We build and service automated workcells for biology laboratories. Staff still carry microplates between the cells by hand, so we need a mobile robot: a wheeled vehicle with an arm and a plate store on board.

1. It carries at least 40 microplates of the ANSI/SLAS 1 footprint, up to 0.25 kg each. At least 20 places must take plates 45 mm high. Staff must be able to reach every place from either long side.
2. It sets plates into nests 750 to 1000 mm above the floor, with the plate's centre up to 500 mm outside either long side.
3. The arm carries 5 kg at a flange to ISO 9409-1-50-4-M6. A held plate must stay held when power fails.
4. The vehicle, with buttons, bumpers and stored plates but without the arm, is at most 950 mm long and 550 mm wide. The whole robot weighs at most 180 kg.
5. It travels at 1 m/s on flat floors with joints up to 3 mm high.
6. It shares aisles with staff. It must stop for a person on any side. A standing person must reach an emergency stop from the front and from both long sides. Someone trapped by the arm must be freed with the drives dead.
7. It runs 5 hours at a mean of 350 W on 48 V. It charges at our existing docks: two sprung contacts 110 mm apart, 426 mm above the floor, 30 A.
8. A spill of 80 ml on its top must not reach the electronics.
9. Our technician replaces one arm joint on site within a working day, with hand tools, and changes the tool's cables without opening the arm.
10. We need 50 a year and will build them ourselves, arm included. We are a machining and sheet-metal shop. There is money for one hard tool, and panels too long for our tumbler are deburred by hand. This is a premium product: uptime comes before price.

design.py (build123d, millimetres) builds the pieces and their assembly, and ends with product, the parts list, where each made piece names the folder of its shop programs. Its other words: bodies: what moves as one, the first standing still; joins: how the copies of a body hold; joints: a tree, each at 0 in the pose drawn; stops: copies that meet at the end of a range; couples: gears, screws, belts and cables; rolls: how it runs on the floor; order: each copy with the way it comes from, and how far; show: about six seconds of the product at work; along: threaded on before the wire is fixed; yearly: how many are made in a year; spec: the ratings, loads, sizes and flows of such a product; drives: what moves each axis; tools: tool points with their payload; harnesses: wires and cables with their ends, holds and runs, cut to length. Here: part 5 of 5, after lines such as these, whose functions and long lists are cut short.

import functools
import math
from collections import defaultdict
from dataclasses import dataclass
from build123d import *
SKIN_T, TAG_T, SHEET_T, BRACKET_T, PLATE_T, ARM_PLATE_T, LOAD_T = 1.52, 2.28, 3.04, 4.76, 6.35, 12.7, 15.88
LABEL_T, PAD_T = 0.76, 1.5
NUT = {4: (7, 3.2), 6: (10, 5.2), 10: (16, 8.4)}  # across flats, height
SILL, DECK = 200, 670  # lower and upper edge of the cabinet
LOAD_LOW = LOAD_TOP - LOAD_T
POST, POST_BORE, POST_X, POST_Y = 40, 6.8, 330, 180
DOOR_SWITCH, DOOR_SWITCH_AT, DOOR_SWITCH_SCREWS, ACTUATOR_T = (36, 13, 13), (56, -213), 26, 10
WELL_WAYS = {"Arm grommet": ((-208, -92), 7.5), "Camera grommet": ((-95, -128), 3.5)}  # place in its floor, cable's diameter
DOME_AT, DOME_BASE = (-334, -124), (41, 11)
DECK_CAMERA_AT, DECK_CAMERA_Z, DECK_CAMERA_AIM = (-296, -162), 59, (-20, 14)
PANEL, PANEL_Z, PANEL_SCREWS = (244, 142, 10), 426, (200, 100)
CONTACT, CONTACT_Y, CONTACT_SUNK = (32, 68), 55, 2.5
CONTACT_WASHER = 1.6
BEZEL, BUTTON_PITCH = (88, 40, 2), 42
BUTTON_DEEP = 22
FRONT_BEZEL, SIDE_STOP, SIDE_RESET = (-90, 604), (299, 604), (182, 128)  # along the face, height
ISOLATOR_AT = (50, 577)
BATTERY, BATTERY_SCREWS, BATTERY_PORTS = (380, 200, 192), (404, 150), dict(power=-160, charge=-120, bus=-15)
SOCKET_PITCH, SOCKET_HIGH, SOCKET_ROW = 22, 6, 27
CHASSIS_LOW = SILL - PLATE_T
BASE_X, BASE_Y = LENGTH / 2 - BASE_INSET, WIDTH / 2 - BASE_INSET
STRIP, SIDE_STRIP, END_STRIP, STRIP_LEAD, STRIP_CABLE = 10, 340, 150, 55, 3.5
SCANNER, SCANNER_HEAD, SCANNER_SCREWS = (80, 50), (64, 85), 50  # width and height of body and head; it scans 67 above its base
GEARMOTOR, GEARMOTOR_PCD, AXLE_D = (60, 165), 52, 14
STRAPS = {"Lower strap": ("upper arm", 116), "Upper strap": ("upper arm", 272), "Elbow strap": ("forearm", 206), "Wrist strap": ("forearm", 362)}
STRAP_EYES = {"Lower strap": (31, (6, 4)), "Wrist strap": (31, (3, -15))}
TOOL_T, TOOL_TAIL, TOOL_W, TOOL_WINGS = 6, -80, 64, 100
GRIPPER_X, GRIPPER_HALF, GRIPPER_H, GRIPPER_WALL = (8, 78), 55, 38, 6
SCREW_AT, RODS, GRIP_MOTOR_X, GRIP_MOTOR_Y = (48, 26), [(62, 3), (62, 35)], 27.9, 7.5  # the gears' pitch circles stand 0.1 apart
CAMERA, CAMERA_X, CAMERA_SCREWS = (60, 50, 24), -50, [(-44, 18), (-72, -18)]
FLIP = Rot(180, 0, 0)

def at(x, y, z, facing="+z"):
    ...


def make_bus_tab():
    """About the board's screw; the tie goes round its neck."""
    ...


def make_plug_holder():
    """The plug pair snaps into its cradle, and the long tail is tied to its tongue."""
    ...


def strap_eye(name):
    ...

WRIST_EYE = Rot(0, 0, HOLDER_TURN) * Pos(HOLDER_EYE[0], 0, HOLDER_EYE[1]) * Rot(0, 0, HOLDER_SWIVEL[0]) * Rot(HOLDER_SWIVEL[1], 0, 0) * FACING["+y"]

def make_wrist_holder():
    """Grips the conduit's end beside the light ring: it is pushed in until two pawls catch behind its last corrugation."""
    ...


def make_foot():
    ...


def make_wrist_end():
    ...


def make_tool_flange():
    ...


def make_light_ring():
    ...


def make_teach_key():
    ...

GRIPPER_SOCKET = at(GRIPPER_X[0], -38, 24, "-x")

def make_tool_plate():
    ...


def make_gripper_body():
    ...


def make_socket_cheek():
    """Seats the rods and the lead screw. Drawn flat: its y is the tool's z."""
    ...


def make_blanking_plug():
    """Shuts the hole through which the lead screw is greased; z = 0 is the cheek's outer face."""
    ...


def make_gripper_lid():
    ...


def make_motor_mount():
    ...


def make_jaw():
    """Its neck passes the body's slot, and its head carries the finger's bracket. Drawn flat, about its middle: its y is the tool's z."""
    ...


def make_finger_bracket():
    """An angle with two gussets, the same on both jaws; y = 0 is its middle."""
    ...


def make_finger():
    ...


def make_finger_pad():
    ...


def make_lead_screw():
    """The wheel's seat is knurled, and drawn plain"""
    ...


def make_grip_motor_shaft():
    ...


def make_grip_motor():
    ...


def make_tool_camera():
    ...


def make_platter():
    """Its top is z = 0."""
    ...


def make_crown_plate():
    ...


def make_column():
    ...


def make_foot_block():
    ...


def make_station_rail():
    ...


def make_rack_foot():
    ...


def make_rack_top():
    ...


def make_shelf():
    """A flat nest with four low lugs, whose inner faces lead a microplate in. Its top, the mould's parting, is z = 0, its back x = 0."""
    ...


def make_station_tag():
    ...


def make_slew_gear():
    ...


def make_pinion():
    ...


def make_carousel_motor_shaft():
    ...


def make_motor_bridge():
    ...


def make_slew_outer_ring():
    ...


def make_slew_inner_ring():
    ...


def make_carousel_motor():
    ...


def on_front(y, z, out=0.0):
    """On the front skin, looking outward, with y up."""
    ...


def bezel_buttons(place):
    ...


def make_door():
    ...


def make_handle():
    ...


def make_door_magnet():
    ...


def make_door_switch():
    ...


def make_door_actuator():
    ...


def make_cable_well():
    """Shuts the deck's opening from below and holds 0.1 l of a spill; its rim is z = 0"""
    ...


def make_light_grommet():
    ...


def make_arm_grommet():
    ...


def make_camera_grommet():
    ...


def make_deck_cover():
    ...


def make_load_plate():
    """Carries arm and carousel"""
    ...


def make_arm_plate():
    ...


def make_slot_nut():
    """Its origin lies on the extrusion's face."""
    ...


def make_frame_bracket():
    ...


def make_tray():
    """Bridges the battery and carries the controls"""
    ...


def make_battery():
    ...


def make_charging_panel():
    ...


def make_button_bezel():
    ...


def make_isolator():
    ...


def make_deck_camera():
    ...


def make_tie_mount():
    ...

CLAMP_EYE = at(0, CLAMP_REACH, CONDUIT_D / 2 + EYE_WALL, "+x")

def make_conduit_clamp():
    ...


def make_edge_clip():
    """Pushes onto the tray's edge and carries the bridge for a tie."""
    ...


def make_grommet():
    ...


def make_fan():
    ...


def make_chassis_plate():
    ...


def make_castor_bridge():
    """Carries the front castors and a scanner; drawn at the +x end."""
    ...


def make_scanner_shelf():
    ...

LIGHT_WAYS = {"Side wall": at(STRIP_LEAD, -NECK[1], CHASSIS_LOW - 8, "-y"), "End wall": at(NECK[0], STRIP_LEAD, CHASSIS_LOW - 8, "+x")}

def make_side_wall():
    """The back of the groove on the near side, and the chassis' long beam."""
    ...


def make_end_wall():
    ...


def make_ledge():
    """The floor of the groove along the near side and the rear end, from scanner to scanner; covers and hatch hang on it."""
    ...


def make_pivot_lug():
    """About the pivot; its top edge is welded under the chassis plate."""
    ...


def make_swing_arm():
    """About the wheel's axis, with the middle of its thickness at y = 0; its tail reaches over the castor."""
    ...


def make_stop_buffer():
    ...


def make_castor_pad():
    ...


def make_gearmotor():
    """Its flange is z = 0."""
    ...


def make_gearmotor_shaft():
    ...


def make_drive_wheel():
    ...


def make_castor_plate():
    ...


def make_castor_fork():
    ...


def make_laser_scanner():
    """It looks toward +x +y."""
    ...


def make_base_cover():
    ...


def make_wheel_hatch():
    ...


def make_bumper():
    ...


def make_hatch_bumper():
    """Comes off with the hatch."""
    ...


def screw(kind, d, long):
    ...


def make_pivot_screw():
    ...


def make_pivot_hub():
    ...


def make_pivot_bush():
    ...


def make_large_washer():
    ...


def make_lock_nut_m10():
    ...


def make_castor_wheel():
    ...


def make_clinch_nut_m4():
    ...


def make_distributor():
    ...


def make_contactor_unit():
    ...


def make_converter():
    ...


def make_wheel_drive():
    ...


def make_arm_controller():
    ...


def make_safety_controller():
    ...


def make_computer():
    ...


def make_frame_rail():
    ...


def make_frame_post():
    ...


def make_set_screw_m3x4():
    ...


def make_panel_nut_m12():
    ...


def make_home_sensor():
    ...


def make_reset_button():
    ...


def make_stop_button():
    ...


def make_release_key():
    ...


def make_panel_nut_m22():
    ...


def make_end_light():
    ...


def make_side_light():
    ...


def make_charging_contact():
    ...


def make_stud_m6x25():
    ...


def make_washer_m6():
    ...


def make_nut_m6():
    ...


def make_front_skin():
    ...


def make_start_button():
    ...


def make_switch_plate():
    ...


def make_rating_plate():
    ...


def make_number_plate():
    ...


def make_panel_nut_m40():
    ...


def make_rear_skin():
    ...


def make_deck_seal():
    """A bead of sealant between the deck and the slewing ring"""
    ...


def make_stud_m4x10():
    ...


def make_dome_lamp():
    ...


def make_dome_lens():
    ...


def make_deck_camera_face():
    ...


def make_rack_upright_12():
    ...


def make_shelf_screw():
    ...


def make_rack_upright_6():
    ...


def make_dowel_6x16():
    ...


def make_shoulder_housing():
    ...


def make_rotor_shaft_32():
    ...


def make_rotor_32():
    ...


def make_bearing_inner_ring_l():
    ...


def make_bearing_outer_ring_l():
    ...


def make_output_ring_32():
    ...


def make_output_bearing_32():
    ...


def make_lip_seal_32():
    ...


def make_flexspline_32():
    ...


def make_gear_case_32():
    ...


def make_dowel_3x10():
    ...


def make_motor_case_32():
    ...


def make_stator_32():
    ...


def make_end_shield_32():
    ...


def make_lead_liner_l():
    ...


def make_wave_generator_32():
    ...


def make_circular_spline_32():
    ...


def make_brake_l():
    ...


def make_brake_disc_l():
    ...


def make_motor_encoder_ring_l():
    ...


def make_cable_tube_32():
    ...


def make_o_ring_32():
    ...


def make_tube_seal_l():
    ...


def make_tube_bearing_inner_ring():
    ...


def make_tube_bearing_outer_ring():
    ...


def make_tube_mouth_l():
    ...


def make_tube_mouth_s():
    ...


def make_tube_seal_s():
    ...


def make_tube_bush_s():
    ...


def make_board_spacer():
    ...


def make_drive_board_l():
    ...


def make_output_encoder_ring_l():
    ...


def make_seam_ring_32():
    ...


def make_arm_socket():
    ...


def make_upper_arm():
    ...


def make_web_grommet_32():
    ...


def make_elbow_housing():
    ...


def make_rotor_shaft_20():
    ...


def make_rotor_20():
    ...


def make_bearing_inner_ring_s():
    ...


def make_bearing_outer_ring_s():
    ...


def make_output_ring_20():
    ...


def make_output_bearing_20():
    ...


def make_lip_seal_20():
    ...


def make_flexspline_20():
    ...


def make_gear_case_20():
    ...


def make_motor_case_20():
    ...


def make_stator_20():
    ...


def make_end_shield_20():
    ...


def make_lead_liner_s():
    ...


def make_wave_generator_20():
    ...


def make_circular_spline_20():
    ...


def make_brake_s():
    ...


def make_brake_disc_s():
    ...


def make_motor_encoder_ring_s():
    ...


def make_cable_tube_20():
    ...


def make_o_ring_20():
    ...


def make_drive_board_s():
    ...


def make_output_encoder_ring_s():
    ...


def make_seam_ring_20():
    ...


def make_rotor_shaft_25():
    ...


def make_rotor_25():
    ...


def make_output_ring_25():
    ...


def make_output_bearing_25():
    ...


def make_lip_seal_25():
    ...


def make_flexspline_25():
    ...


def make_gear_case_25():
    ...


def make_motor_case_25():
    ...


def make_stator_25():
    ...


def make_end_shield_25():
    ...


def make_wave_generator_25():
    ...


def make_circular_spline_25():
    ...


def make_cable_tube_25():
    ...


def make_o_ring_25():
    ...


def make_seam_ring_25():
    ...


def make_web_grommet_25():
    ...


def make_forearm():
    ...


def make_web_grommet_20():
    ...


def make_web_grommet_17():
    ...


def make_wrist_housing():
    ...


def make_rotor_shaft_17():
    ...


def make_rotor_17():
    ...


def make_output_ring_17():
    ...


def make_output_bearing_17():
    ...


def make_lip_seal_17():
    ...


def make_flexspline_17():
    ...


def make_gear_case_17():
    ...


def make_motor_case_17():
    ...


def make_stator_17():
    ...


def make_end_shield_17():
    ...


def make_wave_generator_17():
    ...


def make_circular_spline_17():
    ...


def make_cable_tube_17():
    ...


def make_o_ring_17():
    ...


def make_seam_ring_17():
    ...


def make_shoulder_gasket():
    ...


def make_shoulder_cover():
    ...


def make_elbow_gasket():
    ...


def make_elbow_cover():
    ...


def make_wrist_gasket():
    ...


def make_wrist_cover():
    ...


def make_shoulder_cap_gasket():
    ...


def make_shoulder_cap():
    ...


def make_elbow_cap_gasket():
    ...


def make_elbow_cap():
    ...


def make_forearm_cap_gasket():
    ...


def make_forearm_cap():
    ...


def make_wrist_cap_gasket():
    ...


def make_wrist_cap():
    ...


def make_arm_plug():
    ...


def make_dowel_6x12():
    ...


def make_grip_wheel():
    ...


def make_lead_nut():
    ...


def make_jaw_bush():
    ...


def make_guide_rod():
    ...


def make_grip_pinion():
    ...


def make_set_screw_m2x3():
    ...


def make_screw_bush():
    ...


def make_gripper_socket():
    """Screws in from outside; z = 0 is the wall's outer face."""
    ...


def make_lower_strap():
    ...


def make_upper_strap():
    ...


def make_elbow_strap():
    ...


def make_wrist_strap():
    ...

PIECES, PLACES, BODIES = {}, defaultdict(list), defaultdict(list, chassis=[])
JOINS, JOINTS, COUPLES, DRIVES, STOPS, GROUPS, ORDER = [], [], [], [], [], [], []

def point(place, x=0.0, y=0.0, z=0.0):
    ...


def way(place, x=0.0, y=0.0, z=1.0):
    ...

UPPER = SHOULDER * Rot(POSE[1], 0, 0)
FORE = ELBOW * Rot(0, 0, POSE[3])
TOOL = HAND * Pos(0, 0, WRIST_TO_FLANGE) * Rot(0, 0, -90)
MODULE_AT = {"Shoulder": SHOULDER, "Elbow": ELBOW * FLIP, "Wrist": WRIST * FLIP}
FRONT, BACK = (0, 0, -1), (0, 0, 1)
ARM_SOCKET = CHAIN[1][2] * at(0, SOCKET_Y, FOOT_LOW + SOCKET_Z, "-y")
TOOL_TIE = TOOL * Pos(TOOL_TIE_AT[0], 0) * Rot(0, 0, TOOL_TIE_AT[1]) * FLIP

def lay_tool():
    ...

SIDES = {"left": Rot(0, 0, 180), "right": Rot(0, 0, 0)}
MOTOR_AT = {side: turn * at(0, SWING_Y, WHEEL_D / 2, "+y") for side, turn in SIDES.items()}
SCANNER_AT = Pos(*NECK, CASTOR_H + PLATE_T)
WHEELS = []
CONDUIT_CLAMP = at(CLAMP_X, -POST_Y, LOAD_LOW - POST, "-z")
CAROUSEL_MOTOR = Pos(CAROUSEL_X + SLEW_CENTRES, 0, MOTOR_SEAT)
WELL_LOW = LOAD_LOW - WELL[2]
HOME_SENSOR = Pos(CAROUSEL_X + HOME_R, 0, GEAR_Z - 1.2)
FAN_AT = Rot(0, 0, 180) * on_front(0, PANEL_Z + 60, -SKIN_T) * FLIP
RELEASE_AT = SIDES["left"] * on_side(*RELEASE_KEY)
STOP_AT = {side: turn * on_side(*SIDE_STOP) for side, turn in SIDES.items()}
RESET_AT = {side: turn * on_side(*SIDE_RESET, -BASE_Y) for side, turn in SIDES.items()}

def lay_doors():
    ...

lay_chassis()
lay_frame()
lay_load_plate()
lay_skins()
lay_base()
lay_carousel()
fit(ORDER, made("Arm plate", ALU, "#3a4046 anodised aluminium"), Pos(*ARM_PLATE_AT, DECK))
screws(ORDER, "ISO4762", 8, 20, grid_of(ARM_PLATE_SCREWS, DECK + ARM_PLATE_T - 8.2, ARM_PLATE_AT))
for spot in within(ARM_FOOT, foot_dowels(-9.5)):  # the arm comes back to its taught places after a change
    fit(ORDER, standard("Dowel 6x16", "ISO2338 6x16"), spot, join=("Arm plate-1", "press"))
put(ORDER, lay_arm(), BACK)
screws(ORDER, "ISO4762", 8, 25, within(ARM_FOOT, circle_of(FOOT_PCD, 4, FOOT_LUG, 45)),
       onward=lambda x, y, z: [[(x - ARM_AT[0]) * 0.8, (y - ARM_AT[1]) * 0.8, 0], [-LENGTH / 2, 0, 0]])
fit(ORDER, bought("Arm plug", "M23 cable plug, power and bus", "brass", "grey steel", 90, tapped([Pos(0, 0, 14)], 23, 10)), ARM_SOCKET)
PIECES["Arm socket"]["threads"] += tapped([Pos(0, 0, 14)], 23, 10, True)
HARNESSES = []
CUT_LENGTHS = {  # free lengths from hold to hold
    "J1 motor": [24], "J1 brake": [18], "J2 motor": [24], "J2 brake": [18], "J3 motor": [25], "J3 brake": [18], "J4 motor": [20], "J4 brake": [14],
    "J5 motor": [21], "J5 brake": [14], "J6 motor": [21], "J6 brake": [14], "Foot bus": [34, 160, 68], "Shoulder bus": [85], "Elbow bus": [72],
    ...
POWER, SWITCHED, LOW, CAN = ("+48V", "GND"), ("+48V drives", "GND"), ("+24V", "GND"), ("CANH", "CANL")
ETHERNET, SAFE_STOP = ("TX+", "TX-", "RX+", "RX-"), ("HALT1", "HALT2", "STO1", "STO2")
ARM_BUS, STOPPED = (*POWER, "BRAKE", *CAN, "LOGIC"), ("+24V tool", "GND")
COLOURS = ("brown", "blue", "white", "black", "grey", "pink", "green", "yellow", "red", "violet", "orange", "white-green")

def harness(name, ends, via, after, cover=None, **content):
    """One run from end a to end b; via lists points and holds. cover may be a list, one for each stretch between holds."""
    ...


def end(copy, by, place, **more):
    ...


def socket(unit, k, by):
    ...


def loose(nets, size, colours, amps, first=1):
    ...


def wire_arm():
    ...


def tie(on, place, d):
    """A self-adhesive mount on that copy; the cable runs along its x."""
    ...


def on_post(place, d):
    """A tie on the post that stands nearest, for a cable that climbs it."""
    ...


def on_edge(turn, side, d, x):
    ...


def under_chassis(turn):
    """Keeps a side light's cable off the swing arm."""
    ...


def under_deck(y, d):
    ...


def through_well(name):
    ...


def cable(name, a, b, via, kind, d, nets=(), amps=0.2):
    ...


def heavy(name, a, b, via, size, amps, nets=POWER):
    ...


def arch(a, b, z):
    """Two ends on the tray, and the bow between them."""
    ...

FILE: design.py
def wire_cabinet():
    terminal = lambda port, by="XT90": end("Battery-1", by, at(BATTERY_PORTS[port], BATTERY[1] / 2 + SOCKET_HIGH, SILL + 130, "+y") * Rot(0, 0, 90), keyed="plug on one, socket on the other")
    pole = lambda z: end("Isolator-1", "screw", on_front(ISOLATOR_AT[0], ISOLATOR_AT[1] + z, LABEL_T - 48) * FLIP * Rot(0, 0, 90), pitch=12)
    heavy("Battery", terminal("power"), pole(-8), [on_edge(Pos(), 1, 12, -175), [-215, 145, 530], [-280, 75, 562]], 8, 36, ("BAT+", "BAT-"))
    heavy("Isolator", pole(8), socket("Distributor", 0, "XT90"), [[-275, 65, 580], [-242, 100, 530]], 8, 36)
    studs = {str(k): point(on_front(side * CONTACT_Y, PANEL_Z, -CONTACT_WASHER - NUT[6][1])) for k, side in ((1, 1), (2, -1))}
    lugs = {k: {"on": f"Nut M6-{n}", "by": "ring M6", "at": studs[k], "out": [0, 0, -1], "row": [1, 0, 0]} for k, n in (("1", 1), ("2", 3))}
    fork, (main, near, far) = [-345, 20, 330], CUT_LENGTHS["Charging"]
    HARNESSES.append({"name": "Charging", "after": "Wrist strap-1", "ends": {"a": terminal("charge"), "plus": lugs["1"], "minus": lugs["2"]},
                      "holds": {"fork": {"at": fork, "along": [-1, 0, 0]}},
                      "runs": [["a", main, [-135, 185, 310], [-200, 170, 290], [-235, 80, 300], [-280, 25, 320], "fork"], ["fork", near, "plus"], ["fork", far, "minus"]],
                      "wires": [["CHARGE+", "a.1", "plus.1", "6 mm2 silicone red", 30], ["CHARGE-", "a.2", "minus.1", "6 mm2 silicone black", 30]]})
    cable("Battery bus", terminal("bus", "Micro-Fit 2x2"), socket("Computer", 6, "Micro-Fit 2x2"), [on_edge(Pos(), 1, 4.5, BATTERY_PORTS["bus"]), [0, 140, 530], [25, 50, 575], [55, -70, 555]],
          "4x0.25 screened cable, twisted pairs", 4.5, (*CAN, "CHARGE ON", "GND"))
    heavy("Drives", *arch(socket("Distributor", 3, "XT90"), socket("Contactor unit", 0, "XT90"), 545), 6, 33)
    heavy("Converter", *arch(socket("Distributor", 1, "XT60"), socket("Converter", 0, "XT60"), 510), 1.5, 6)
    heavy("Wheel supply", *arch(socket("Contactor unit", 4, "XT60"), socket("Wheel drive", 0, "XT60"), 530), 2.5, 15, SWITCHED)
    heavy("Arm supply", *arch(socket("Contactor unit", 1, "XT60"), socket("Arm controller", 2, "XT60"), 560), 2.5, 15, SWITCHED)
    heavy("Arm logic", *arch(socket("Distributor", 2, "Mini-Fit 2x1"), socket("Arm controller", 0, "Mini-Fit 2x1"), 545), 0.75, 3)
    heavy("Safety supply", *arch(socket("Converter", 2, "Micro-Fit 2x1"), socket("Safety controller", 0, "Micro-Fit 2x1"), 505), 0.75, 2, LOW)
    heavy("Computer supply", *arch(socket("Converter", 1, "Mini-Fit 2x1"), socket("Computer", 0, "Mini-Fit 2x1"), 520), 1, 4, LOW)
    cable("Contactor coils", *arch(socket("Contactor unit", 2, "Micro-Fit 2x2"), socket("Safety controller", 6, "Micro-Fit 2x2"), 535), "4x0.34 cable", 4.7, ("K1", "K2", "GND", "MIRROR"))
    cable("Wheel bus", *arch(socket("Wheel drive", 3, "Micro-Fit 2x1"), socket("Computer", 10, "Micro-Fit 2x1"), 535), "2x0.25 screened twisted pair", 4, CAN)
    cable("Arm link", *arch(socket("Arm controller", 4, "RJ45"), socket("Computer", 1, "RJ45"), 545), "Cat6", 5.5)
    cable("Safety link", *arch(socket("Safety controller", 7, "RJ45"), socket("Computer", 9, "RJ45"), 545), "Cat6", 5.5)
    cable("Arm stop", *arch(socket("Safety controller", 11, "Micro-Fit 2x3"), socket("Arm controller", 3, "Micro-Fit 2x3"), 550), "5x0.25 cable", 4.6, (*SAFE_STOP, "GND"))
    cable("Wheel stop", *arch(socket("Safety controller", 14, "Micro-Fit 2x5"), socket("Wheel drive", 2, "Micro-Fit 2x5"), 535), "10x0.14 screened cable, twisted pairs", 6,
          (*LOW, *SAFE_STOP, "LEFT A", "LEFT B", "RIGHT A", "RIGHT B"))

    stop, push, sense = ("STOP1", "STOP1 BACK", "STOP2", "STOP2 BACK"), ("+24V", "PUSHED"), (*LOW, "OSSD1", "OSSD2", *(f"FIELD{k}" for k in range(1, 5)), *ETHERNET)
    behind = lambda copy, spot: end(copy, "lead", spot * at(0, 0, BEZEL[2] - BUTTON_DEEP, "-z"))
    for n, (side, turn) in enumerate(SIDES.items(), 1):
        path, name = lambda *points: [point(turn, *p) for p in points], ("Front", "Rear")[n - 1]
        side_wall, end_wall = ({"by": f"Light grommet-{k}", "at": point(turn * spot, z=-SHEET_T / 2), "along": way(turn * spot, *FRONT)}
                               for k, spot in enumerate(LIGHT_WAYS.values(), 2 * n - 1))
        cable(f"{side.capitalize()} wheel", end(f"Gearmotor-{n}", "lead", MOTOR_AT[side] * at(-GEARMOTOR[0] / 2, 0, -140, "-x")), socket("Wheel drive", 7 - 3 * n, "Mini-Fit 2x5"),
              [[72, -5, 82], [66, 55, 110], [48, 112, 148], [45, 130, 200], on_edge(Pos(), 1, 8, 45), [65, 150, 520], [150, 115, 545]] if side == "left" else
              [[-85, 50, 85], [-85, 100, 125], [-70, 130, 195], on_edge(Pos(), 1, 8, -70), [-25, 150, 545], [90, 112, 575]],
              "9x0.5 screened hybrid servo cable", 8, ("U", "V", "W", "BRAKE+", "BRAKE-", "+5V", "GND", "DATA+", "DATA-"), 3)
        cable(f"{name} scanner", end(f"Laser scanner-{n}", "lead", turn * SCANNER_AT * at(-SCANNER[0] / 2, -22, SCANNER[1] - 9, "-x")), socket("Safety controller", (3, 10)[n - 1], "Micro-Fit 2x6"),
              [*path((255, 159, 157), (239, 159, 200)), on_edge(turn, 1, 6.2, 215), *path((200, 140, 510), (150, 60, 565) if n == 2 else (90, 60, 570))], "12x0.14 screened cable, twisted pairs", 6.2, sense)
        cable(f"{name} light", end(f"End light-{n}", "lead", turn * at(BASE_X - STRIP, STRIP_LEAD, CHASSIS_LOW - 7, "-x")), socket("Computer", (4, 14)[n - 1], "Micro-Fit 2x1"),
              [end_wall, *path((295, 100, 180), (262, 138, 175), (232, 148, 180), (228, 154, 205)), on_edge(turn, 1, 3.5, 245), *path((240, 135, 490))]
              + ([[-130, -135, 545]] if n == 1 else [[215, 0, 570]]), "2x0.25 cable", STRIP_CABLE, LOW)
        cable(f"{name} side light", end(f"Side light-{n}", "lead", turn * at(STRIP_LEAD, STRIP - BASE_Y, CHASSIS_LOW - 7, "+y")), socket("Computer", (5, 8)[n - 1], "Micro-Fit 2x1"),
              [side_wall, *path((80, -158, 186)), under_chassis(turn), *path((212, -152, 178), (234, -149, 200)), on_edge(turn, -1, 3.5, 235), *path((190, -135, 520))] + [[-20, -30, 590]] * (n == 1), "2x0.25 cable", STRIP_CABLE, LOW)
        under_rail = tie(f"Frame rail-{3 - n}", turn * Plane((DOOR_SWITCH_AT[0], 10 - POST_Y, LOAD_LOW - POST), x_dir=(0, 1, 0), z_dir=(0, 0, -1)).location, 4)
        cable(("Far door", "Near door")[n - 1], end(f"Door switch-{3 - n}", "lead", turn * at(*DOOR_SWITCH_AT, LOAD_LOW - DOOR_SWITCH[2], "-z")),
              socket("Safety controller", 11 + n, "Micro-Fit 2x2"), [under_rail], "4x0.25 cable", 4, ("DOOR1", "DOOR1 BACK", "DOOR2", "DOOR2 BACK"))
        cable(f"{name} side reset", end(f"Reset button-{n}", "lead", RESET_AT[side] * at(0, 0, -BUTTON_DEEP, "-z")), socket("Safety controller", 4 * n, "Micro-Fit 2x1"),
              [*path((196, -180, 150), (229, -160, 200)), on_post(turn * Pos(POST_X - POST / 2, 10 - POST_Y, 420), 4), *path((265, -145, 530), (150, -50, 560))],
              "2x0.25 cable", 4, push)
        # the stop's cable leaves sideways, for a frame bracket stands behind it
        along_rail = tie(f"Frame rail-{3 - n}", turn * Plane((215, -POST_Y - 10, LOAD_LOW - POST), x_dir=(-1, 0, 0), z_dir=(0, 0, -1)).location, 4)
        cable(f"{name} side stop", end(f"Stop button-{n + 1}", "lead", STOP_AT[side] * at(-9.5, 0, 4 - BUTTON_DEEP, "-x")), socket("Safety controller", 4 * n + 1, "Micro-Fit 2x2"),
              [along_rail, *path((150, -155, 597), ((100, 160)[n - 1], -50, 585))], "4x0.25 cable", 4, stop)
    for k, (copy, spot, nets) in enumerate(zip(("Start button-1", "Stop button-1"), bezel_buttons(on_front(*FRONT_BEZEL)), ((*push, "LAMP", "GND"), stop))):
        cable(f"Front {('start', 'stop')[k]}", behind(copy, spot), socket("Safety controller", 1 + k, "Micro-Fit 2x2"), [under_deck(-6 - 24 * k, 4), [-90 + 22 * k, -5 - 8 * k, 590]], "4x0.25 cable", 4, nets)
    under_rail = tie("Frame rail-2", Plane((-215, POST_Y - 10, LOAD_LOW - POST), x_dir=(1, 0, 0), z_dir=(0, 0, -1)).location, 4)
    cable("Brake release", end("Release key-1", "lead", RELEASE_AT * at(0, 0, -BUTTON_DEEP, "-z")), socket("Arm controller", 6, "Micro-Fit 2x2"),
          [[-275, 178, 555], under_rail, [-165, 130, 600], [-175, -10, 570]], "4x0.25 cable", 4, ("RELEASE1", "RELEASE1 BACK", "RELEASE2", "RELEASE2 BACK"))
    cable("Dome lamp", end("Dome lamp-1", "lead", at(*DOME_AT, DECK - 22, "-z")), socket("Computer", 2, "Micro-Fit 2x1"),
          [[-310, -130, 605], tie("Cable well-1", at(-200, -130, WELL_LOW, "-z"), 3.5), [-70, -112, 570]], "2x0.25 cable", 3.5, LOW)
    cable("Deck camera", end("Deck camera-1", "lead", Pos(*DECK_CAMERA_AT, DECK) * at(7, 0, 12, "+x")), socket("Computer", 3, "Micro-Fit 2x2"),
          [[-241, -160, 673], [-205, -152, 678], [-175, -128, 690], [-130, -128, 675], [-100, -128, 640], through_well("Camera grommet"), [-45, -115, 555]],
          "4x0.14 screened white cable", 3.5, ("+5V", "GND", "D+", "D-"))
    cable("Fan", end("Fan-1", "lead", FAN_AT * Pos(0, -14, 25)), socket("Computer", 13, "Micro-Fit 2x1"), [[320, -40, 510], [250, -85, 540]], "2x0.25 cable", 3.5, LOW)
    cable("Home sensor", end("Home sensor-1", "lead", HOME_SENSOR * at(0, 0, -30, "-z")), socket("Computer", 12, "Micro-Fit 2x2"), [[210, -50, 555]], "3x0.14 cable", 3, (*LOW, "HOME"))
    outlet = lambda y, z: end("Carousel motor-1", "lead", CAROUSEL_MOTOR * at(-28.5, y, z, "-x"))
    cable("Carousel bus", outlet(-6, -85), socket("Computer", 11, "Micro-Fit 2x1"), [[190, -40, 540]], "2x0.25 screened twisted pair", 4, CAN)
    cable("Carousel supply", outlet(6, -75), socket("Contactor unit", 3, "Mini-Fit 2x1"), [[170, 25, 552], [30, 75, 550]], "2x0.75 cable", 5.5, SWITCHED, 3)
    plug = {**end("Arm socket-1", "M23", ARM_SOCKET * Pos(0, 0, 48)), "drawn": "Arm plug-1"}
    cable("Carousel stop", outlet(0, -60), socket("Safety controller", 15, "Micro-Fit 2x3"), [[160, 20, 560]], "6x0.25 cable", 5, (*LOW, *SAFE_STOP))
    cores = [[net, str(k), str(k), colour + " 0.75 mm2" * (net in POWER), 6.5 if net in POWER else 0.8] for k, (net, colour) in enumerate(zip(ARM_BUS, COLOURS), 1)]
    harness("Arm", (plug, socket("Arm controller", 1, "Mini-Fit 2x3")), [[-245, -62, 693], [-213, -86, 660], through_well("Arm grommet")], "Wrist strap-1",
            cables=[{"kind": "6x0.25 screened hybrid cable, twisted pairs", "d": WELL_WAYS["Arm grommet"][1], "from": "a", "to": "b", "cores": cores}])

def wire_tool():
    """The gripper's and the camera's cables climb the arm in a corrugated conduit, with slack for the whole range of every joint: J1 and J2 draw theirs
    from a loop that hangs in the cabinet, J3 and J4 from the loop at the elbow, J5 from the bow at the wrist. The bare cables wind round the flange with J6."""
    eye = lambda name, place: {"by": name + "-1", "at": point(place), "along": way(place)}
    mouth, cuff = CONDUIT_CLAMP * CLAMP_EYE, MODULE_AT["Wrist"] * WRIST_EYE
    on_tool = lambda *points: [point(TOOL, *p) for p in points]
    holds = {"clamp": eye("Conduit clamp", mouth), "holder": eye("Wrist holder", cuff), "start": {"at": point(mouth, z=-22), "along": way(mouth)},
             "tie": {"tie": f"Tie mount-{len(PLACES['Tie mount'])}", "at": point(TOOL_TIE, z=8.2), "along": way(TOOL_TIE, 1, 0, 0)},
             **{name: eye(name, (UPPER if STRAPS[name][0] == "upper arm" else FORE) * strap_eye(name)) for name in STRAP_EYES}}
    ends = {"io": socket("Arm controller", 5, "Micro-Fit 2x2"), "link": socket("Computer", 7, "Micro-Fit 2x3"),
            "gripper": end("Gripper socket-1", "M8 4", TOOL * GRIPPER_SOCKET * Pos(0, 0, 6), exit=way(TOOL, *FRONT)),
            "camera": end("Tool camera-1", "M8 6", TOOL * at(CAMERA_X - 14, -CAMERA[1] / 2, TOOL_T + CAMERA[2] / 2, "-y") * Rot(0, 0, 90), exit=way(TOOL, *FRONT))}
    # The motor's leads run along the back wall, clear of the gears, and are soldered to the socket before the cheeks go on.
    leads = (end("Grip motor-1", "lead", TOOL * Pos(GRIP_MOTOR_X, GRIP_MOTOR_Y + 36, SCREW_AT[1]) * Rot(0, -35, 0) * Pos(0, 0, 8), pitch=1),
             end("Gripper socket-1", "solder", TOOL * GRIPPER_SOCKET * Pos(0, 0, -GRIPPER_WALL) * Rot(0, 180, 0), pitch=1.5))
    dab = {"by": "glue", "on": "Gripper body-1", "at": point(TOOL, GRIPPER_X[0] + GRIPPER_WALL + 1.2, 0, 39), "along": way(TOOL, 0, -1, 0)}
    harness("Gripper", leads, [dab], "@jaws", wires=loose((*STOPPED, *CAN), "AWG28 PTFE", COLOURS, 0.7))
    cut = CUT_LENGTHS["Tool"]
    store = [[-30, -200, 570], [10, -195, 470], [60, -192, 400], [140, -190, 410], [165, -185, 500], [100, -160, 590], [-25, -118, 627]]
    foot = [[-150, -105, 680], [-250, -80, 690], [-380, -10, 683], [-445, 67, 700], [-436, 105, 917]]
    elbow = [[-412, 67, 1160], [-565, 168, 1231], [-472, 18, 1125], [-412, -10, 1149]]
    wrist = on_tool((-25, -247, -105), (-94, -100, -28))
    conduit = ["start", cut[2], "clamp", cut[3], *store, *foot, "Lower strap", cut[4], *elbow, "Wrist strap", cut[5], *wrist, "holder"]
    cores = lambda nets: [[net, str(k), str(k), colour, 0.7] for k, (net, colour) in enumerate(zip(nets, COLOURS), 1)]
    HARNESSES.append({"name": "Tool", "after": "Wrist strap-1", "ends": ends, "holds": holds,
                      "runs": [["io", cut[0], [-175, -130, 560], [-180, -190, 590], "start"], ["link", cut[1], [-60, -135, 540], [-165, -160, 565], [-175, -195, 590], "start"],
                               {"via": conduit, "cover": "conduit 15"},
                               ["holder", cut[6], *on_tool((10, 140, -150), (-50, 150, -75)), "tie"],
                               ["tie", cut[7], "gripper"], ["tie", cut[8], "camera"]],
                      "cables": [{"kind": "4x0.25 screened robot cable", "d": 4.5, "from": "io", "to": "gripper", "cores": cores((*STOPPED, *CAN))},
                                 {"kind": "6x0.14 screened robot cable", "d": 4.8, "from": "link", "to": "camera", "cores": cores((*LOW, *ETHERNET))}]})


wire_arm()
wire_cabinet()
lay_tool()
wire_tool()
lay_doors()


def placed(piece, places):
    return [place * piece for place in places]


if __name__ == "__main__":
    assembly = Compound(children=[
        *placed(make_chassis_plate(), PLACES["Chassis plate"]),  # Chassis plate
        *placed(make_side_wall(), PLACES["Side wall"]),  # Side wall
        *placed(make_end_wall(), PLACES["End wall"]),  # End wall
        *placed(make_castor_bridge(), PLACES["Castor bridge"]),  # Castor bridge
        *placed(make_scanner_shelf(), PLACES["Scanner shelf"]),  # Scanner shelf
        *placed(make_pivot_lug(), PLACES["Pivot lug"]),  # Pivot lug
        *placed(make_grommet(), PLACES["Grommet"]),  # Grommet
        *placed(make_light_grommet(), PLACES["Light grommet"]),  # Light grommet
        *placed(make_swing_arm(), PLACES["Swing arm"]),  # Swing arm
        *placed(make_pivot_hub(), PLACES["Pivot hub"]),  # Pivot hub
        *placed(make_castor_pad(), PLACES["Castor pad"]),  # Castor pad
        *placed(make_pivot_bush(), PLACES["Pivot bush"]),  # Pivot bush
        *placed(make_stop_buffer(), PLACES["Stop buffer"]),  # Stop buffer
        *placed(make_gearmotor(), PLACES["Gearmotor"]),  # Gearmotor
        *placed(make_gearmotor_shaft(), PLACES["Gearmotor shaft"]),  # Gearmotor shaft
        *placed(screw("ISO4762", 5, 16), PLACES["Cap screw M5x16"]),  # Cap screw M5x16
        *placed(make_drive_wheel(), PLACES["Drive wheel"]),  # Drive wheel
        *placed(make_large_washer(), PLACES["Large washer"]),  # Large washer
        *placed(screw("ISO4762", 5, 12), PLACES["Cap screw M5x12"]),  # Cap screw M5x12
        *placed(make_castor_plate(), PLACES["Castor plate"]),  # Castor plate
        *placed(make_castor_fork(), PLACES["Castor fork"]),  # Castor fork
        *placed(make_castor_wheel(), PLACES["Castor wheel"]),  # Castor wheel
        *placed(screw("ISO4762", 6, 10), PLACES["Cap screw M6x10"]),  # Cap screw M6x10
        *placed(make_pivot_screw(), PLACES["Pivot screw"]),  # Pivot screw
        *placed(make_lock_nut_m10(), PLACES["Lock nut M10"]),  # Lock nut M10
        *placed(make_laser_scanner(), PLACES["Laser scanner"]),  # Laser scanner
        *placed(make_battery(), PLACES["Battery"]),  # Battery
        *placed(make_tray(), PLACES["Tray"]),  # Tray
        *placed(make_clinch_nut_m4(), PLACES["Clinch nut M4"]),  # Clinch nut M4
        *placed(make_distributor(), PLACES["Distributor"]),  # Distributor
        *placed(screw("ISO4762", 4, 8), PLACES["Cap screw M4x8"]),  # Cap screw M4x8
        *placed(make_contactor_unit(), PLACES["Contactor unit"]),  # Contactor unit
        *placed(make_converter(), PLACES["Converter"]),  # Converter
        *placed(make_wheel_drive(), PLACES["Wheel drive"]),  # Wheel drive
        *placed(make_arm_controller(), PLACES["Arm controller"]),  # Arm controller
        *placed(make_safety_controller(), PLACES["Safety controller"]),  # Safety controller
        *placed(make_computer(), PLACES["Computer"]),  # Computer
        *placed(make_slot_nut(), PLACES["Slot nut"]),  # Slot nut
        *placed(make_frame_bracket(), PLACES["Frame bracket"]),  # Frame bracket
        *placed(make_frame_rail(), PLACES["Frame rail"]),  # Frame rail
        *placed(make_frame_post(), PLACES["Frame post"]),  # Frame post
        *placed(screw("ISO4762", 6, 16), PLACES["Cap screw M6x16"]),  # Cap screw M6x16
        *placed(screw("ISO4762", 6, 12), PLACES["Cap screw M6x12"]),  # Cap screw M6x12
        *placed(make_load_plate(), PLACES["Load plate"]),  # Load plate
        *placed(make_slew_outer_ring(), PLACES["Slew outer ring"]),  # Slew outer ring
        *placed(make_slew_inner_ring(), PLACES["Slew inner ring"]),  # Slew inner ring
        *placed(screw("ISO4762", 5, 20), PLACES["Cap screw M5x20"]),  # Cap screw M5x20
        *placed(make_slew_gear(), PLACES["Slew gear"]),  # Slew gear
        *placed(screw("ISO4762", 5, 40), PLACES["Cap screw M5x40"]),  # Cap screw M5x40
        *placed(make_motor_bridge(), PLACES["Motor bridge"]),  # Motor bridge
        *placed(make_carousel_motor(), PLACES["Carousel motor"]),  # Carousel motor
        *placed(make_carousel_motor_shaft(), PLACES["Carousel motor shaft"]),  # Carousel motor shaft
        *placed(screw("ISO4762", 4, 10), PLACES["Cap screw M4x10"]),  # Cap screw M4x10
        *placed(make_pinion(), PLACES["Pinion"]),  # Pinion
        *placed(make_set_screw_m3x4(), PLACES["Set screw M3x4"]),  # Set screw M3x4
        *placed(make_panel_nut_m12(), PLACES["Panel nut M12"]),  # Panel nut M12
        *placed(make_home_sensor(), PLACES["Home sensor"]),  # Home sensor
        *placed(make_conduit_clamp(), PLACES["Conduit clamp"]),  # Conduit clamp
        *placed(screw("ISO4762", 4, 12), PLACES["Cap screw M4x12"]),  # Cap screw M4x12
        *placed(make_cable_well(), PLACES["Cable well"]),  # Cable well
        *placed(make_arm_grommet(), PLACES["Arm grommet"]),  # Arm grommet
        *placed(make_camera_grommet(), PLACES["Camera grommet"]),  # Camera grommet
        *placed(make_door_switch(), PLACES["Door switch"]),  # Door switch
        *placed(screw("ISO4762", 3, 20), PLACES["Cap screw M3x20"]),  # Cap screw M3x20
        *placed(make_door_magnet(), PLACES["Door magnet"]),  # Door magnet
        *placed(screw("ISO4762", 3, 8), PLACES["Cap screw M3x8"]),  # Cap screw M3x8
        *placed(screw("ISO4762", 3, 6), PLACES["Cap screw M3x6"]),  # Cap screw M3x6
        *placed(screw("ISO10642", 8, 35), PLACES["Countersunk screw M8x35"]),  # Countersunk screw M8x35
        *placed(make_charging_panel(), PLACES["Charging panel"]),  # Charging panel
        *placed(make_charging_contact(), PLACES["Charging contact"]),  # Charging contact
        *placed(make_stud_m6x25(), PLACES["Stud M6x25"]),  # Stud M6x25
        *placed(make_washer_m6(), PLACES["Washer M6"]),  # Washer M6
        *placed(make_nut_m6(), PLACES["Nut M6"]),  # Nut M6
        *placed(make_front_skin(), PLACES["Front skin"]),  # Front skin
        *placed(screw("ISO7380", 3, 8), PLACES["Button screw M3x8"]),  # Button screw M3x8
        *placed(make_start_button(), PLACES["Start button"]),  # Start button
        *placed(make_button_bezel(), PLACES["Button bezel"]),  # Button bezel
        *placed(make_stop_button(), PLACES["Stop button"]),  # Stop button
        *placed(make_panel_nut_m22(), PLACES["Panel nut M22"]),  # Panel nut M22
        *placed(make_switch_plate(), PLACES["Switch plate"]),  # Switch plate
        *placed(make_rating_plate(), PLACES["Rating plate"]),  # Rating plate
        *placed(make_number_plate(), PLACES["Number plate"]),  # Number plate
        *placed(make_isolator(), PLACES["Isolator"]),  # Isolator
        *placed(make_release_key(), PLACES["Release key"]),  # Release key
        *placed(make_panel_nut_m40(), PLACES["Panel nut M40"]),  # Panel nut M40
        *placed(make_rear_skin(), PLACES["Rear skin"]),  # Rear skin
        *placed(make_fan(), PLACES["Fan"]),  # Fan
        *placed(screw("ISO7380", 4, 10), PLACES["Button screw M4x10"]),  # Button screw M4x10
        *placed(screw("ISO7380", 4, 12), PLACES["Button screw M4x12"]),  # Button screw M4x12
        *placed(make_deck_cover(), PLACES["Deck cover"]),  # Deck cover
        *placed(make_stud_m4x10(), PLACES["Stud M4x10"]),  # Stud M4x10
        *placed(make_deck_seal(), PLACES["Deck seal"]),  # Deck seal
        *placed(make_dome_lamp(), PLACES["Dome lamp"]),  # Dome lamp
        *placed(make_dome_lens(), PLACES["Dome lens"]),  # Dome lens
        *placed(make_deck_camera(), PLACES["Deck camera"]),  # Deck camera
        *placed(make_deck_camera_face(), PLACES["Deck camera face"]),  # Deck camera face
        *placed(make_ledge(), PLACES["Ledge"]),  # Ledge
        *placed(screw("ISO7380", 4, 6), PLACES["Button screw M4x6"]),  # Button screw M4x6
        *placed(make_end_light(), PLACES["End light"]),  # End light
        *placed(make_side_light(), PLACES["Side light"]),  # Side light
        *placed(make_base_cover(), PLACES["Base cover"]),  # Base cover
        *placed(make_reset_button(), PLACES["Reset button"]),  # Reset button
        *placed(make_bumper(), PLACES["Bumper"]),  # Bumper
        *placed(make_wheel_hatch(), PLACES["Wheel hatch"]),  # Wheel hatch
        *placed(make_hatch_bumper(), PLACES["Hatch bumper"]),  # Hatch bumper
        *placed(make_platter(), PLACES["Platter"]),  # Platter
        *placed(make_dowel_3x10(), PLACES["Dowel 3x10"]),  # Dowel 3x10
        *placed(make_station_rail(), PLACES["Station rail"]),  # Station rail
        *placed(make_column(), PLACES["Column"]),  # Column
        *placed(make_foot_block(), PLACES["Foot block"]),  # Foot block
        *placed(screw("ISO4762", 4, 20), PLACES["Cap screw M4x20"]),  # Cap screw M4x20
        *placed(screw("ISO4762", 6, 20), PLACES["Cap screw M6x20"]),  # Cap screw M6x20
        *placed(make_crown_plate(), PLACES["Crown plate"]),  # Crown plate
        *placed(screw("ISO7380", 6, 20), PLACES["Button screw M6x20"]),  # Button screw M6x20
        *placed(make_station_tag(), PLACES["Station tag"]),  # Station tag
        *placed(screw("ISO4762", 5, 35), PLACES["Cap screw M5x35"]),  # Cap screw M5x35
        *placed(make_rack_upright_12(), PLACES["Rack upright 12"]),  # Rack upright 12
        *placed(make_shelf(), PLACES["Shelf"]),  # Shelf
        *placed(make_shelf_screw(), PLACES["Shelf screw"]),  # Shelf screw
        *placed(make_rack_foot(), PLACES["Rack foot"]),  # Rack foot
        *placed(make_rack_top(), PLACES["Rack top"]),  # Rack top
        *placed(screw("ISO7380", 5, 12), PLACES["Button screw M5x12"]),  # Button screw M5x12
        *placed(make_rack_upright_6(), PLACES["Rack upright 6"]),  # Rack upright 6
        *placed(make_arm_plate(), PLACES["Arm plate"]),  # Arm plate
        *placed(screw("ISO4762", 8, 20), PLACES["Cap screw M8x20"]),  # Cap screw M8x20
        *placed(make_dowel_6x16(), PLACES["Dowel 6x16"]),  # Dowel 6x16
        *placed(make_shoulder_housing(), PLACES["Shoulder housing"]),  # Shoulder housing
        *placed(make_rotor_shaft_32(), PLACES["Rotor shaft 32"]),  # Rotor shaft 32
        *placed(make_tube_bearing_inner_ring(), PLACES["Tube bearing inner ring"]),  # Tube bearing inner ring
        *placed(make_tube_bearing_outer_ring(), PLACES["Tube bearing outer ring"]),  # Tube bearing outer ring
        *placed(make_tube_mouth_l(), PLACES["Tube mouth L"]),  # Tube mouth L
        *placed(make_tube_mouth_s(), PLACES["Tube mouth S"]),  # Tube mouth S
        *placed(make_bus_tab(), PLACES["Bus tab"]),  # Bus tab
        *placed(make_plug_holder(), PLACES["Plug holder"]),  # Plug holder
        *placed(make_rotor_32(), PLACES["Rotor 32"]),  # Rotor 32
        *placed(make_bearing_inner_ring_l(), PLACES["Bearing inner ring L"]),  # Bearing inner ring L
        *placed(make_bearing_outer_ring_l(), PLACES["Bearing outer ring L"]),  # Bearing outer ring L
        *placed(make_output_ring_32(), PLACES["Output ring 32"]),  # Output ring 32
        *placed(make_output_bearing_32(), PLACES["Output bearing 32"]),  # Output bearing 32
        *placed(make_lip_seal_32(), PLACES["Lip seal 32"]),  # Lip seal 32
        *placed(make_flexspline_32(), PLACES["Flexspline 32"]),  # Flexspline 32
        *placed(screw("ISO4762", 8, 16), PLACES["Cap screw M8x16"]),  # Cap screw M8x16
        *placed(make_o_ring_32(), PLACES["O-ring 32"]),  # O-ring 32
        *placed(make_gear_case_32(), PLACES["Gear case 32"]),  # Gear case 32
        *placed(make_motor_case_32(), PLACES["Motor case 32"]),  # Motor case 32
        *placed(make_stator_32(), PLACES["Stator 32"]),  # Stator 32
        *placed(make_end_shield_32(), PLACES["End shield 32"]),  # End shield 32
        *placed(make_lead_liner_l(), PLACES["Lead liner L"]),  # Lead liner L
        *placed(make_brake_l(), PLACES["Brake L"]),  # Brake L
        *placed(make_brake_disc_l(), PLACES["Brake disc L"]),  # Brake disc L
        *placed(screw("ISO4762", 2.5, 10), PLACES["Cap screw M2.5x10"]),  # Cap screw M2.5x10
        *placed(make_wave_generator_32(), PLACES["Wave generator 32"]),  # Wave generator 32
        *placed(make_tube_seal_l(), PLACES["Tube seal L"]),  # Tube seal L
        *placed(make_circular_spline_32(), PLACES["Circular spline 32"]),  # Circular spline 32
        *placed(screw("ISO4762", 5, 50), PLACES["Cap screw M5x50"]),  # Cap screw M5x50
        *placed(make_motor_encoder_ring_l(), PLACES["Motor encoder ring L"]),  # Motor encoder ring L
        *placed(make_cable_tube_32(), PLACES["Cable tube 32"]),  # Cable tube 32
        *placed(make_board_spacer(), PLACES["Board spacer"]),  # Board spacer
        *placed(make_drive_board_l(), PLACES["Drive board L"]),  # Drive board L
        *placed(screw("ISO4762", 2.5, 12), PLACES["Cap screw M2.5x12"]),  # Cap screw M2.5x12
        *placed(make_output_encoder_ring_l(), PLACES["Output encoder ring L"]),  # Output encoder ring L
        *placed(screw("ISO4762", 2.5, 16), PLACES["Cap screw M2.5x16"]),  # Cap screw M2.5x16
        *placed(screw("ISO4762", 3, 12), PLACES["Cap screw M3x12"]),  # Cap screw M3x12
        *placed(make_seam_ring_32(), PLACES["Seam ring 32"]),  # Seam ring 32
        *placed(make_foot(), PLACES["Foot"]),  # Foot
        *placed(make_arm_socket(), PLACES["Arm socket"]),  # Arm socket
        *placed(make_upper_arm(), PLACES["Upper arm"]),  # Upper arm
        *placed(make_web_grommet_32(), PLACES["Web grommet 32"]),  # Web grommet 32
        *placed(make_elbow_housing(), PLACES["Elbow housing"]),  # Elbow housing
        *placed(make_rotor_shaft_20(), PLACES["Rotor shaft 20"]),  # Rotor shaft 20
        *placed(make_tube_bush_s(), PLACES["Tube bush S"]),  # Tube bush S
        *placed(make_rotor_20(), PLACES["Rotor 20"]),  # Rotor 20
        *placed(make_bearing_inner_ring_s(), PLACES["Bearing inner ring S"]),  # Bearing inner ring S
        *placed(make_bearing_outer_ring_s(), PLACES["Bearing outer ring S"]),  # Bearing outer ring S
        *placed(make_output_ring_20(), PLACES["Output ring 20"]),  # Output ring 20
        *placed(make_output_bearing_20(), PLACES["Output bearing 20"]),  # Output bearing 20
        *placed(make_lip_seal_20(), PLACES["Lip seal 20"]),  # Lip seal 20
        *placed(make_flexspline_20(), PLACES["Flexspline 20"]),  # Flexspline 20
        *placed(screw("ISO4762", 5, 10), PLACES["Cap screw M5x10"]),  # Cap screw M5x10
        *placed(make_o_ring_20(), PLACES["O-ring 20"]),  # O-ring 20
        *placed(make_gear_case_20(), PLACES["Gear case 20"]),  # Gear case 20
        *placed(make_motor_case_20(), PLACES["Motor case 20"]),  # Motor case 20
        *placed(make_stator_20(), PLACES["Stator 20"]),  # Stator 20
        *placed(make_end_shield_20(), PLACES["End shield 20"]),  # End shield 20
        *placed(make_lead_liner_s(), PLACES["Lead liner S"]),  # Lead liner S
        *placed(screw("ISO4762", 2, 8), PLACES["Cap screw M2x8"]),  # Cap screw M2x8
        *placed(make_brake_s(), PLACES["Brake S"]),  # Brake S
        *placed(make_brake_disc_s(), PLACES["Brake disc S"]),  # Brake disc S
        *placed(make_wave_generator_20(), PLACES["Wave generator 20"]),  # Wave generator 20
        *placed(make_tube_seal_s(), PLACES["Tube seal S"]),  # Tube seal S
        *placed(make_circular_spline_20(), PLACES["Circular spline 20"]),  # Circular spline 20
        *placed(screw("ISO4762", 3, 40), PLACES["Cap screw M3x40"]),  # Cap screw M3x40
        *placed(make_motor_encoder_ring_s(), PLACES["Motor encoder ring S"]),  # Motor encoder ring S
        *placed(make_cable_tube_20(), PLACES["Cable tube 20"]),  # Cable tube 20
        *placed(make_drive_board_s(), PLACES["Drive board S"]),  # Drive board S
        *placed(make_output_encoder_ring_s(), PLACES["Output encoder ring S"]),  # Output encoder ring S
        *placed(make_seam_ring_20(), PLACES["Seam ring 20"]),  # Seam ring 20
        *placed(make_rotor_shaft_25(), PLACES["Rotor shaft 25"]),  # Rotor shaft 25
        *placed(make_rotor_25(), PLACES["Rotor 25"]),  # Rotor 25
        *placed(make_output_ring_25(), PLACES["Output ring 25"]),  # Output ring 25
        *placed(make_output_bearing_25(), PLACES["Output bearing 25"]),  # Output bearing 25
        *placed(make_lip_seal_25(), PLACES["Lip seal 25"]),  # Lip seal 25
        *placed(make_flexspline_25(), PLACES["Flexspline 25"]),  # Flexspline 25
        *placed(make_o_ring_25(), PLACES["O-ring 25"]),  # O-ring 25
        *placed(make_gear_case_25(), PLACES["Gear case 25"]),  # Gear case 25
        *placed(make_motor_case_25(), PLACES["Motor case 25"]),  # Motor case 25
        *placed(make_stator_25(), PLACES["Stator 25"]),  # Stator 25
        *placed(make_end_shield_25(), PLACES["End shield 25"]),  # End shield 25
        *placed(make_wave_generator_25(), PLACES["Wave generator 25"]),  # Wave generator 25
        *placed(make_circular_spline_25(), PLACES["Circular spline 25"]),  # Circular spline 25
        *placed(screw("ISO4762", 4, 45), PLACES["Cap screw M4x45"]),  # Cap screw M4x45
        *placed(make_cable_tube_25(), PLACES["Cable tube 25"]),  # Cable tube 25
        *placed(make_seam_ring_25(), PLACES["Seam ring 25"]),  # Seam ring 25
        *placed(screw("ISO4762", 4, 16), PLACES["Cap screw M4x16"]),  # Cap screw M4x16
        *placed(make_web_grommet_25(), PLACES["Web grommet 25"]),  # Web grommet 25
        *placed(make_forearm(), PLACES["Forearm"]),  # Forearm
        *placed(make_web_grommet_20(), PLACES["Web grommet 20"]),  # Web grommet 20
        *placed(make_wrist_housing(), PLACES["Wrist housing"]),  # Wrist housing
        *placed(make_rotor_shaft_17(), PLACES["Rotor shaft 17"]),  # Rotor shaft 17
        *placed(make_rotor_17(), PLACES["Rotor 17"]),  # Rotor 17
        *placed(make_output_ring_17(), PLACES["Output ring 17"]),  # Output ring 17
        *placed(make_output_bearing_17(), PLACES["Output bearing 17"]),  # Output bearing 17
        *placed(make_lip_seal_17(), PLACES["Lip seal 17"]),  # Lip seal 17
        *placed(make_flexspline_17(), PLACES["Flexspline 17"]),  # Flexspline 17
        *placed(make_o_ring_17(), PLACES["O-ring 17"]),  # O-ring 17
        *placed(make_gear_case_17(), PLACES["Gear case 17"]),  # Gear case 17
        *placed(make_motor_case_17(), PLACES["Motor case 17"]),  # Motor case 17
        *placed(make_stator_17(), PLACES["Stator 17"]),  # Stator 17
        *placed(make_end_shield_17(), PLACES["End shield 17"]),  # End shield 17
        *placed(make_wave_generator_17(), PLACES["Wave generator 17"]),  # Wave generator 17
        *placed(make_circular_spline_17(), PLACES["Circular spline 17"]),  # Circular spline 17
        *placed(screw("ISO4762", 3, 35), PLACES["Cap screw M3x35"]),  # Cap screw M3x35
        *placed(make_cable_tube_17(), PLACES["Cable tube 17"]),  # Cable tube 17
        *placed(make_seam_ring_17(), PLACES["Seam ring 17"]),  # Seam ring 17
        *placed(make_light_ring(), PLACES["Light ring"]),  # Light ring
        *placed(make_teach_key(), PLACES["Teach key"]),  # Teach key
        *placed(make_wrist_end(), PLACES["Wrist end"]),  # Wrist end
        *placed(make_web_grommet_17(), PLACES["Web grommet 17"]),  # Web grommet 17
        *placed(make_tool_flange(), PLACES["Tool flange"]),  # Tool flange
        *placed(screw("ISO4762", 4, 25), PLACES["Cap screw M4x25"]),  # Cap screw M4x25
        *placed(make_shoulder_gasket(), PLACES["Shoulder gasket"]),  # Shoulder gasket
        *placed(make_shoulder_cover(), PLACES["Shoulder cover"]),  # Shoulder cover
        *placed(make_elbow_gasket(), PLACES["Elbow gasket"]),  # Elbow gasket
        *placed(make_elbow_cover(), PLACES["Elbow cover"]),  # Elbow cover
        *placed(make_wrist_gasket(), PLACES["Wrist gasket"]),  # Wrist gasket
        *placed(make_wrist_cover(), PLACES["Wrist cover"]),  # Wrist cover
        *placed(make_shoulder_cap_gasket(), PLACES["Shoulder cap gasket"]),  # Shoulder cap gasket
        *placed(make_shoulder_cap(), PLACES["Shoulder cap"]),  # Shoulder cap
        *placed(make_elbow_cap_gasket(), PLACES["Elbow cap gasket"]),  # Elbow cap gasket
        *placed(make_elbow_cap(), PLACES["Elbow cap"]),  # Elbow cap
        *placed(screw("ISO4762", 3, 30), PLACES["Cap screw M3x30"]),  # Cap screw M3x30
        *placed(make_forearm_cap_gasket(), PLACES["Forearm cap gasket"]),  # Forearm cap gasket
        *placed(make_forearm_cap(), PLACES["Forearm cap"]),  # Forearm cap
        *placed(make_wrist_cap_gasket(), PLACES["Wrist cap gasket"]),  # Wrist cap gasket
        *placed(make_wrist_cap(), PLACES["Wrist cap"]),  # Wrist cap
        *placed(screw("ISO4762", 3, 16), PLACES["Cap screw M3x16"]),  # Cap screw M3x16
        *placed(screw("ISO4762", 8, 25), PLACES["Cap screw M8x25"]),  # Cap screw M8x25
        *placed(make_arm_plug(), PLACES["Arm plug"]),  # Arm plug
        *placed(make_edge_clip(), PLACES["Edge clip"]),  # Edge clip
        *placed(make_tie_mount(), PLACES["Tie mount"]),  # Tie mount
        *placed(make_tool_plate(), PLACES["Tool plate"]),  # Tool plate
        *placed(make_dowel_6x12(), PLACES["Dowel 6x12"]),  # Dowel 6x12
        *placed(screw("ISO10642", 6, 16), PLACES["Countersunk screw M6x16"]),  # Countersunk screw M6x16
        *placed(make_lead_screw(), PLACES["Lead screw"]),  # Lead screw
        *placed(make_grip_wheel(), PLACES["Grip wheel"]),  # Grip wheel
        *placed(make_jaw(), PLACES["Jaw"]),  # Jaw
        *placed(make_lead_nut(), PLACES["Lead nut"]),  # Lead nut
        *placed(make_jaw_bush(), PLACES["Jaw bush"]),  # Jaw bush
        *placed(make_guide_rod(), PLACES["Guide rod"]),  # Guide rod
        *placed(make_motor_mount(), PLACES["Motor mount"]),  # Motor mount
        *placed(make_grip_motor(), PLACES["Grip motor"]),  # Grip motor
        *placed(make_grip_motor_shaft(), PLACES["Grip motor shaft"]),  # Grip motor shaft
        *placed(screw("ISO4762", 2, 6), PLACES["Cap screw M2x6"]),  # Cap screw M2x6
        *placed(make_grip_pinion(), PLACES["Grip pinion"]),  # Grip pinion
        *placed(make_set_screw_m2x3(), PLACES["Set screw M2x3"]),  # Set screw M2x3
        *placed(make_gripper_body(), PLACES["Gripper body"]),  # Gripper body
        *placed(screw("ISO10642", 3, 10), PLACES["Countersunk screw M3x10"]),  # Countersunk screw M3x10
        *placed(make_blanking_plug(), PLACES["Blanking plug"]),  # Blanking plug
        *placed(make_screw_bush(), PLACES["Screw bush"]),  # Screw bush
        *placed(make_socket_cheek(), PLACES["Socket cheek"]),  # Socket cheek
        *placed(make_gripper_socket(), PLACES["Gripper socket"]),  # Gripper socket
        *placed(make_gripper_lid(), PLACES["Gripper lid"]),  # Gripper lid
        *placed(screw("ISO7380", 3, 6), PLACES["Button screw M3x6"]),  # Button screw M3x6
        *placed(make_finger_bracket(), PLACES["Finger bracket"]),  # Finger bracket
        *placed(make_finger(), PLACES["Finger"]),  # Finger
        *placed(screw("ISO7380", 3, 12), PLACES["Button screw M3x12"]),  # Button screw M3x12
        *placed(make_finger_pad(), PLACES["Finger pad"]),  # Finger pad
        *placed(make_tool_camera(), PLACES["Tool camera"]),  # Tool camera
        *placed(screw("ISO4762", 3, 10), PLACES["Cap screw M3x10"]),  # Cap screw M3x10
        *placed(make_wrist_holder(), PLACES["Wrist holder"]),  # Wrist holder
        *placed(make_lower_strap(), PLACES["Lower strap"]),  # Lower strap
        *placed(make_upper_strap(), PLACES["Upper strap"]),  # Upper strap
        *placed(make_elbow_strap(), PLACES["Elbow strap"]),  # Elbow strap
        *placed(make_wrist_strap(), PLACES["Wrist strap"]),  # Wrist strap
        *placed(make_door(), PLACES["Door"]),  # Door
        *placed(make_handle(), PLACES["Handle"]),  # Handle
        *placed(make_door_actuator(), PLACES["Door actuator"]),  # Door actuator
    ])


def reach(seconds, *angles, **others):
    return {"move": {**{f"J{k}": angle for k, angle in enumerate(angles, 1)}, **others}, "seconds": seconds}


SHOW = [reach(1.4, -10, 12, -25, -60, -20, 15, roll=-250, grip=-12, carousel=22.5),
        reach(1.2, 26.9, 41.4, -44.2, 0, -19.7, 47.4, grip=2),
        reach(0.7, 36.2, 31.9, -31.2, 0, -23.3, 56.7, grip=8),
        reach(0.6, grip=0),
        reach(0.3, 36.2, 31.6, -31.6, 0, -22.5, 56.7),
        reach(0.6, 26.9, 41.1, -44.6, 0, -19, 47.4),
        reach(1.8, 3, 33.5, -35.2, 0, -20.8, -180, carousel=67.5),
        reach(0.7, 3, 57.8, -71.5, 0, -8.8, -180),
        reach(0.3, 3, 58.2, -70.6, 0, -10.1, -180),
        reach(0.6, grip=8)]

product = {
    "name": "Mobile laboratory manipulator with microplate carousel",
    "yearly": 50,
    "pieces": PIECES,
    "bodies": BODIES,
    "joins": JOINS,
    "joints": sorted(JOINTS, key=lambda j: (j["name"][0] != "J", j["name"] * (j["name"][0] == "J"))),
    "couples": COUPLES,
    "stops": STOPS,
    "drives": DRIVES,
    "tools": [{"on": "Tool flange-1", "at": point(TOOL), "payload_kg": 5}],  # at the flange; gripper and camera take 1 kg of it
    "rolls": {"along": [1, 0, 0], "wheels": WHEELS},
    "harnesses": HARNESSES,
    "order": GROUPS + ORDER,
    "show": SHOW,
    "spec": {"grams": 158000,
             "volts": 48, "watts": 350, "run_hours": 5, "mates": [["Tool flange-1", "PCD 50"]]},
}
